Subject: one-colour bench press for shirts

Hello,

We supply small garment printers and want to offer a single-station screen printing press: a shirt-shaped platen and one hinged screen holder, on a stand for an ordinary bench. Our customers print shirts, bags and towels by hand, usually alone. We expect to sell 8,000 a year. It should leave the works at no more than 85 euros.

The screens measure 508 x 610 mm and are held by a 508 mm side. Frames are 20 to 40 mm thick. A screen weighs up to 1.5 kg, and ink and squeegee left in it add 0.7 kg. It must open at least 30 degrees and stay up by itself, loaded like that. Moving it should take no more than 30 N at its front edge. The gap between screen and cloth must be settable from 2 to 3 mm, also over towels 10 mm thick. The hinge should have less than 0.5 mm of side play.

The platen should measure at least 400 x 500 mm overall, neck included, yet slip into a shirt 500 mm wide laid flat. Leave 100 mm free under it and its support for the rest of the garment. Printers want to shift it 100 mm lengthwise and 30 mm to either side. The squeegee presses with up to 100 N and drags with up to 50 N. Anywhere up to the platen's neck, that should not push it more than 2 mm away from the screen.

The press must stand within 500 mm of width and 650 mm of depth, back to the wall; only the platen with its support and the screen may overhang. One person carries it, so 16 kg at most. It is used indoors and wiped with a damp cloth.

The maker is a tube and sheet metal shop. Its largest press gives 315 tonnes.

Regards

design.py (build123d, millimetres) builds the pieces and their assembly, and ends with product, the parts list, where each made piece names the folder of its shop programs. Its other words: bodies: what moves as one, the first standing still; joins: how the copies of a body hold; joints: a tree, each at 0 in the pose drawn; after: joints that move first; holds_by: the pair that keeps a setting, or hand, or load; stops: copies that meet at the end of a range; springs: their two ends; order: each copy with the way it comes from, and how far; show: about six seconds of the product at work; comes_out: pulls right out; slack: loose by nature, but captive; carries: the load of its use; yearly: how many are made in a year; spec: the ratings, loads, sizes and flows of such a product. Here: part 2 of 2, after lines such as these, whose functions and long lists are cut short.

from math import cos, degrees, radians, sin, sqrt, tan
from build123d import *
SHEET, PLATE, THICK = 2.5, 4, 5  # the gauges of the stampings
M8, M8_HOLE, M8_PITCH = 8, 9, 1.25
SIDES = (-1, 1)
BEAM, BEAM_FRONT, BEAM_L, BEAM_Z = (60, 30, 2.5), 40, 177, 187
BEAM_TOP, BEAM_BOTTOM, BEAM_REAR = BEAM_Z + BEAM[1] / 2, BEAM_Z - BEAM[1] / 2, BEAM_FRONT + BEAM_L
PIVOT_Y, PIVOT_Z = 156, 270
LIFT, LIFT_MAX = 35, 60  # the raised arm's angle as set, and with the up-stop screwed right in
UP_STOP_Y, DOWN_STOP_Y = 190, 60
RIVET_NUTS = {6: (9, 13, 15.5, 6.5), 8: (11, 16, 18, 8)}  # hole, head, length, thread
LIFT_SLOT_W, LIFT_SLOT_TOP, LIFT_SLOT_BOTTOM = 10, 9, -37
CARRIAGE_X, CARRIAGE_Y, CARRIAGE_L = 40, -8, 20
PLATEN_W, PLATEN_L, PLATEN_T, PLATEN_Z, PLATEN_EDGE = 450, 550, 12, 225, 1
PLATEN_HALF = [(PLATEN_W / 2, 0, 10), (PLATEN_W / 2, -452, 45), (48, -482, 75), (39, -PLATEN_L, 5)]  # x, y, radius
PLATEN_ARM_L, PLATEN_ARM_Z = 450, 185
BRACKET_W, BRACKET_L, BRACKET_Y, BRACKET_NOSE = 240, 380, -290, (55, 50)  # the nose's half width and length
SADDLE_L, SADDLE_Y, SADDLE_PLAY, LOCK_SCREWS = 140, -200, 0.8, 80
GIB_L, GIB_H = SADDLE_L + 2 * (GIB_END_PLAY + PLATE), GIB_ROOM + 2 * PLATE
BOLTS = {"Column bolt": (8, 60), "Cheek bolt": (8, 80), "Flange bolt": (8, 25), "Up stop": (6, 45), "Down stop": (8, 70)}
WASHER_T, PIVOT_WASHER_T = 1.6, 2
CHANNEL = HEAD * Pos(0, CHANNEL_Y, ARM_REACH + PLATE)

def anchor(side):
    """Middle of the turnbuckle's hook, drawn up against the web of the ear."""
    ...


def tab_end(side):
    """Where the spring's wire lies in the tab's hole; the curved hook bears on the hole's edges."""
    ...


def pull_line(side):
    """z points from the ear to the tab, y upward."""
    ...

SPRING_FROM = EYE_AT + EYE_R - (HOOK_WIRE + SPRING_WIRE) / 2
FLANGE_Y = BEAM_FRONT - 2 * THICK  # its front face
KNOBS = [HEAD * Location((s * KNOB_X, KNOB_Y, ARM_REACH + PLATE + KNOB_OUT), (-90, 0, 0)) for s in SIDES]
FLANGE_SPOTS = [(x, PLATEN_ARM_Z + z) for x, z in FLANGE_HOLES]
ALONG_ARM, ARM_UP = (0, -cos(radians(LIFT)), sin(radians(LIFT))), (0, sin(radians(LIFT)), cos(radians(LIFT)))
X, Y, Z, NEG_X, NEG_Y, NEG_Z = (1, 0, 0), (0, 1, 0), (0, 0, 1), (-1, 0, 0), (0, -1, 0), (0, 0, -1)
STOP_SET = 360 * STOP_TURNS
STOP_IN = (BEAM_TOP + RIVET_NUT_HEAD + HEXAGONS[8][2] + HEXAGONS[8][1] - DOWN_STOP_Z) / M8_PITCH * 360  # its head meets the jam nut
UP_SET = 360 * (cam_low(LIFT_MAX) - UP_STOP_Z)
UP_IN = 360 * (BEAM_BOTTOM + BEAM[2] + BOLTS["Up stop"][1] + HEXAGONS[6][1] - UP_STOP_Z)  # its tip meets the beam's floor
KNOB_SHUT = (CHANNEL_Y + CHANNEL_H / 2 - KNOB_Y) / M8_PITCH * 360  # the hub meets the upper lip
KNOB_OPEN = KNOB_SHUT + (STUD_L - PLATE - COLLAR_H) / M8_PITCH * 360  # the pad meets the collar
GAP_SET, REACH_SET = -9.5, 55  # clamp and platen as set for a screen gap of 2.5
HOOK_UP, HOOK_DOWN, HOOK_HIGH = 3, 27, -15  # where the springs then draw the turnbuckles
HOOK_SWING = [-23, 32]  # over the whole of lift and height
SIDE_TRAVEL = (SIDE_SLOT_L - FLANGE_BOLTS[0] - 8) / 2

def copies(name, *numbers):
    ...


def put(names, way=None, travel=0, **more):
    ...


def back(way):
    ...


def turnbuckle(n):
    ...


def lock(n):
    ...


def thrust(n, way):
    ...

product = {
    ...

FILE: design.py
    "joins": [
        # MIG welds; each weldment is powder-coated before anything is pressed or screwed into it
        *[[part, "Cross member-1", "weld"] for part in copies("Leg", 1, 2) + copies("Upright", 1, 2) + copies("Bench lug", 1, 2)],
        *[[part, "Beam-1", "weld"] for part in ("Column-1", "Front plate-1", "Spring plate-1")],
        *[[part, "Print arm-1", "weld"] for part in ("Tail cap-1", "Arm plate-1", "Pivot boss-1")],
        ["Stop cam-1", "Tail cap-1", "weld"], ["Flange-1", "Platen arm-1", "weld"], ["Saddle-1", "Bracket-1", "weld"],
        *[[nut, "Saddle-1", "weld"] for nut in copies("Weld nut", 1, 2)],  # projection welds
        *[[f"Leg plug-{n + k}", f"Leg-{n}", "press"] for n in (1, 2) for k in (0, 2)],
        ["Arm plug-1", "Platen arm-1", "press"],
        *[[f"Rivet nut M{d}-1", "Beam-1", "crimp"] for d in RIVET_NUTS],
        *[[f"Bush-{n}", "Pivot boss-1", "press"] for n in (1, 2)],
        *[[f"Knob-{n}", f"Clamp screw-{n}", "overmould"] for n in (1, 2)],
        *[[f"Clamp screw-{n}", f"Pad-{n}", "stake"] for n in (1, 2)],  # the pad still turns on its rivet
    ],
    "joints": [
        {"name": "stop", "type": "screw", "on": "stand", "moves": "down stop", "at": (0, DOWN_STOP_Y, BEAM_TOP), "axis": Z, "pitch": M8_PITCH,
         "range": [STOP_IN, 360 * 42], "comes_out": True},
        {"name": "up stop", "type": "screw", "on": "stand", "moves": "up stop", "at": (0, UP_STOP_Y, BEAM_TOP), "axis": Z, "pitch": 1, "range": [UP_IN, 0]},
        {"name": "lift", "type": "hinge", "on": "stand", "moves": "print arm", "at": (0, PIVOT_Y, PIVOT_Z), "axis": NEG_X, "range": [-LIFT, LIFT_MAX - LIFT],
         "after": {"stop": STOP_SET, "up stop": UP_SET}, "holds_by": ["Thrust washer-1", "Bush-1"]},
        # set with the turnbuckles let out; the channel's own short slots add 11 of travel
        {"name": "height", "type": "slide", "on": "print arm", "moves": "clamp", "at": CHANNEL.position, "axis": ARM_UP,
         "range": [LIFT_SLOT_BOTTOM + 4 - CARRIAGE_Y, LIFT_SLOT_TOP - 4 - CARRIAGE_Y], "holds_by": ["Channel-1", "Arm plate-1"]},
        *[{"name": f"knob {n}", "type": "screw", "on": "clamp", "moves": f"knob {n}", "at": at.position, "axis": ARM_UP, "pitch": M8_PITCH,
           "range": [KNOB_SHUT, KNOB_OPEN]} for n, at in enumerate(KNOBS, 1)],
        # the turnbuckles hang loose in the ears and always point at the tabs, whatever lift and height do
        *[{"name": f"hook {n}", "type": "hinge", "on": "stand", "moves": f"turnbuckle {n}", "at": anchor(s), "axis": pull_line(s).x_axis.direction,
           "range": HOOK_SWING, "slack": True}
          for n, s in enumerate(SIDES, 1)],
        {"name": "side", "type": "slide", "on": "stand", "moves": "platen arm", "at": (0, FLANGE_Y + THICK, PLATEN_ARM_Z), "axis": X,
         "range": [-SIDE_TRAVEL, SIDE_TRAVEL], "holds_by": ["Flange-1", "Front plate-1"]},
        # it prints from 50, clear of the clamp's lip, to 175, where both lock screws still bear; further back it is parked, further on taken off
        {"name": "reach", "type": "slide", "on": "platen arm", "moves": "platen", "at": (0, SADDLE_Y, PLATEN_ARM_Z), "axis": NEG_Y,
         "range": [BOLTS["Flange bolt"][1] - BEAM_FRONT - WASHER_T, SADDLE_Y + SADDLE_L / 2 - FLANGE_Y + PLATEN_ARM_L], "comes_out": True, "holds_by": ["Gib-1", "Platen arm-1"]},
    ],
    "stops": [{"joint": "lift", "at": LIFT_MAX - LIFT, "between": ["Stop cam-1", "Up stop-1"]},
              {"joint": "up stop", "at": UP_IN, "between": ["Up stop-1", "Beam-1"]},
              {"joint": "lift", "at": -LIFT, "between": ["Print arm-1", "Down stop-1"]}],
    "springs": [{"copy": f"Spring-{n}", "from": [f"turnbuckle {n}", (pull_line(s) * Pos(0, 0, SPRING_FROM)).position], "to": ["clamp", tab_end(s)]}
                for n, s in enumerate(SIDES, 1)],
    "order": [
        put(["Cross member-1"]), put(["Leg-1"], NEG_X, 30), put(["Leg-2"], X, 30), put(copies("Upright", 1, 2), Z, 60),
        put(copies("Bench lug", 1, 2), Y, 30), put(copies("Leg plug", 1, 2), NEG_Y, 30), put(copies("Leg plug", 3, 4), Y, 30),
        {"group": "post", "steps": [
            put(["Beam-1"]), put(["Column-1"], NEG_Z, 30), put(["Front plate-1"], NEG_Y, 30), put(["Spring plate-1"], Y, 30),
            put(["Rivet nut M6-1", "Rivet nut M8-1"], Z, 30)]},
        put(["@post"], Z, 140), put(copies("Column bolt", 1, 2), NEG_X, 70), put(copies("Flange nut", 1, 2), X, 20),
        put(["Jam nut M6-1", "Jam nut M8-1"], Z, 20), put(["Up stop-1", "Down stop-1"], Z, 80),
        {"group": "hinge", "steps": [
            put(["Print arm-1"]), put(["Pivot boss-1"], X, 60), put(["Arm plate-1"], ALONG_ARM, 30),
            put(["Tail cap-1"], back(ALONG_ARM), 30), put(["Stop cam-1"], back(ALONG_ARM), 30),
            put(["Bush-1"], NEG_X, 20), put(["Bush-2"], X, 20), put(["Pivot sleeve-1"], X, 70), *thrust(1, NEG_X), *thrust(2, X),
            put(["Left cheek-1"], NEG_X, 30), put(["Right cheek-1"], X, 30),
            put(["Pivot washer-2"], X, 20), put(["Pivot bolt-1"], X, 100), put(["Pivot washer-1"], NEG_X, 30), put(["Pivot nut-1"], NEG_X, 30)]},
        put(["@hinge"], Z, 100), put(copies("Cheek bolt", 1, 2), NEG_X, 90), put(copies("Flange nut", 3, 4), X, 20),
        {"group": "clamp", "steps": [
            put(["Channel-1"]), put(copies("Carriage bolt", 1, 2), ALONG_ARM, 80),
            *[step for n in (1, 2) for step in (
                {"group": f"knob {n}", "steps": [put([f"Clamp screw-{n}"]), put([f"Knob-{n}"], ARM_UP, 20)]},  # moulded on
                put([f"@knob {n}"], ARM_UP, 40),
                put([f"Pad-{n}"], path=[Vector(ARM_UP) * -8, Vector(ALONG_ARM) * 50]))]]},
        put(["@clamp"], ALONG_ARM, 40), put(copies("Wide washer", 1, 2), back(ALONG_ARM), 30), put(copies("Flange nut", 5, 6), back(ALONG_ARM), 30),
        *[put(turnbuckle(n), turn={"at": anchor(s), "axis": pull_line(s).x_axis.direction, "angle": 70}, path=[(0, 2, 1), (0, 0, 120)])
          for n, s in enumerate(SIDES, 1)],
        put(copies("Spring", 1, 2), ARM_UP, 60),  # hooked in slack, then drawn tight by the turnbuckles
        {"group": "platen arm", "steps": [put(["Platen arm-1"]), put(["Flange-1"], Y, 20), put(["Arm plug-1"], NEG_Y, 30)]},
        put(["@platen arm"], NEG_Y, 30),
        *[put([f"Wide washer-{n + 2}"], path=[(0, 4, 0), (4 * x, 0, 0)]) for n, (x, _) in enumerate(FLANGE_SPOTS, 1)],
        *[put([f"Flange bolt-{n}"], path=[(0, 28, 0), (4 * x, 0, 0)]) for n, (x, _) in enumerate(FLANGE_SPOTS, 1)],
        put(copies("Wide washer", 7, 8, 9, 10), NEG_Y, 30), put(copies("Flange nut", 7, 8, 9, 10), NEG_Y, 30),
        {"group": "platen", "steps": [
            put(["Saddle-1"]), put(copies("Weld nut", 1, 2), Z, 60), put(["Bracket-1"], Z, 20),
            put(["Gib-1"], path=[(0, 0, GIB_H), (0, BRACKET_L, 0)]),
            put(["Platen-1"], Z, 20), put(copies("Board screw", *range(1, 7)), NEG_Z, 20)]},
        put(["@platen"], NEG_Y, 450), put(lock(1), NEG_Z, 20), put(lock(2), NEG_Z, 20), put(copies("Side screw", 1, 2), X, 20),
    ],
    "show": [
        {"move": {"stop": STOP_SET, "up stop": UP_SET, "reach": REACH_SET, "height": GAP_SET, "hook 1": HOOK_UP, "hook 2": HOOK_UP}, "seconds": 1.5},
        {"move": {"knob 1": -1080, "knob 2": -1080}, "seconds": 1},
        {"move": {"lift": -LIFT, "hook 1": HOOK_DOWN, "hook 2": HOOK_DOWN}, "seconds": 1.5},
        {"move": {"lift": LIFT_MAX - LIFT, "hook 1": HOOK_HIGH, "hook 2": HOOK_HIGH}, "seconds": 2},
    ],
    "carries": [{"on": ["Platen-1"], "newtons": 100}],
    "spec": {
        "size": [PLATEN_W, 776, 425], "grams": 13900,
        "mates": [["Channel-1", "screen frame 508 x 610, up to 40 thick"]],
        "work": [{"drive": "knob 1", "by": "hand", "out": "knob 1", "travel": 33, "newtons": 900},
                 {"drive": "lift", "by": "arm", "out": "lift", "travel": LIFT_MAX}],
        "loads": [*[{"on": "Platen-1", "newtons": 100, "way": NEG_Z, "at": (0, y, PLATEN_Z)} for y in (-PLATEN_L / 2, PLATEN_HALF[1][1])],  # squeegee
                  {"on": "Channel-1", "newtons": 15, "way": NEG_Z, "at": (CHANNEL * Pos(0, 0, 310)).position}],  # screen
    },
}
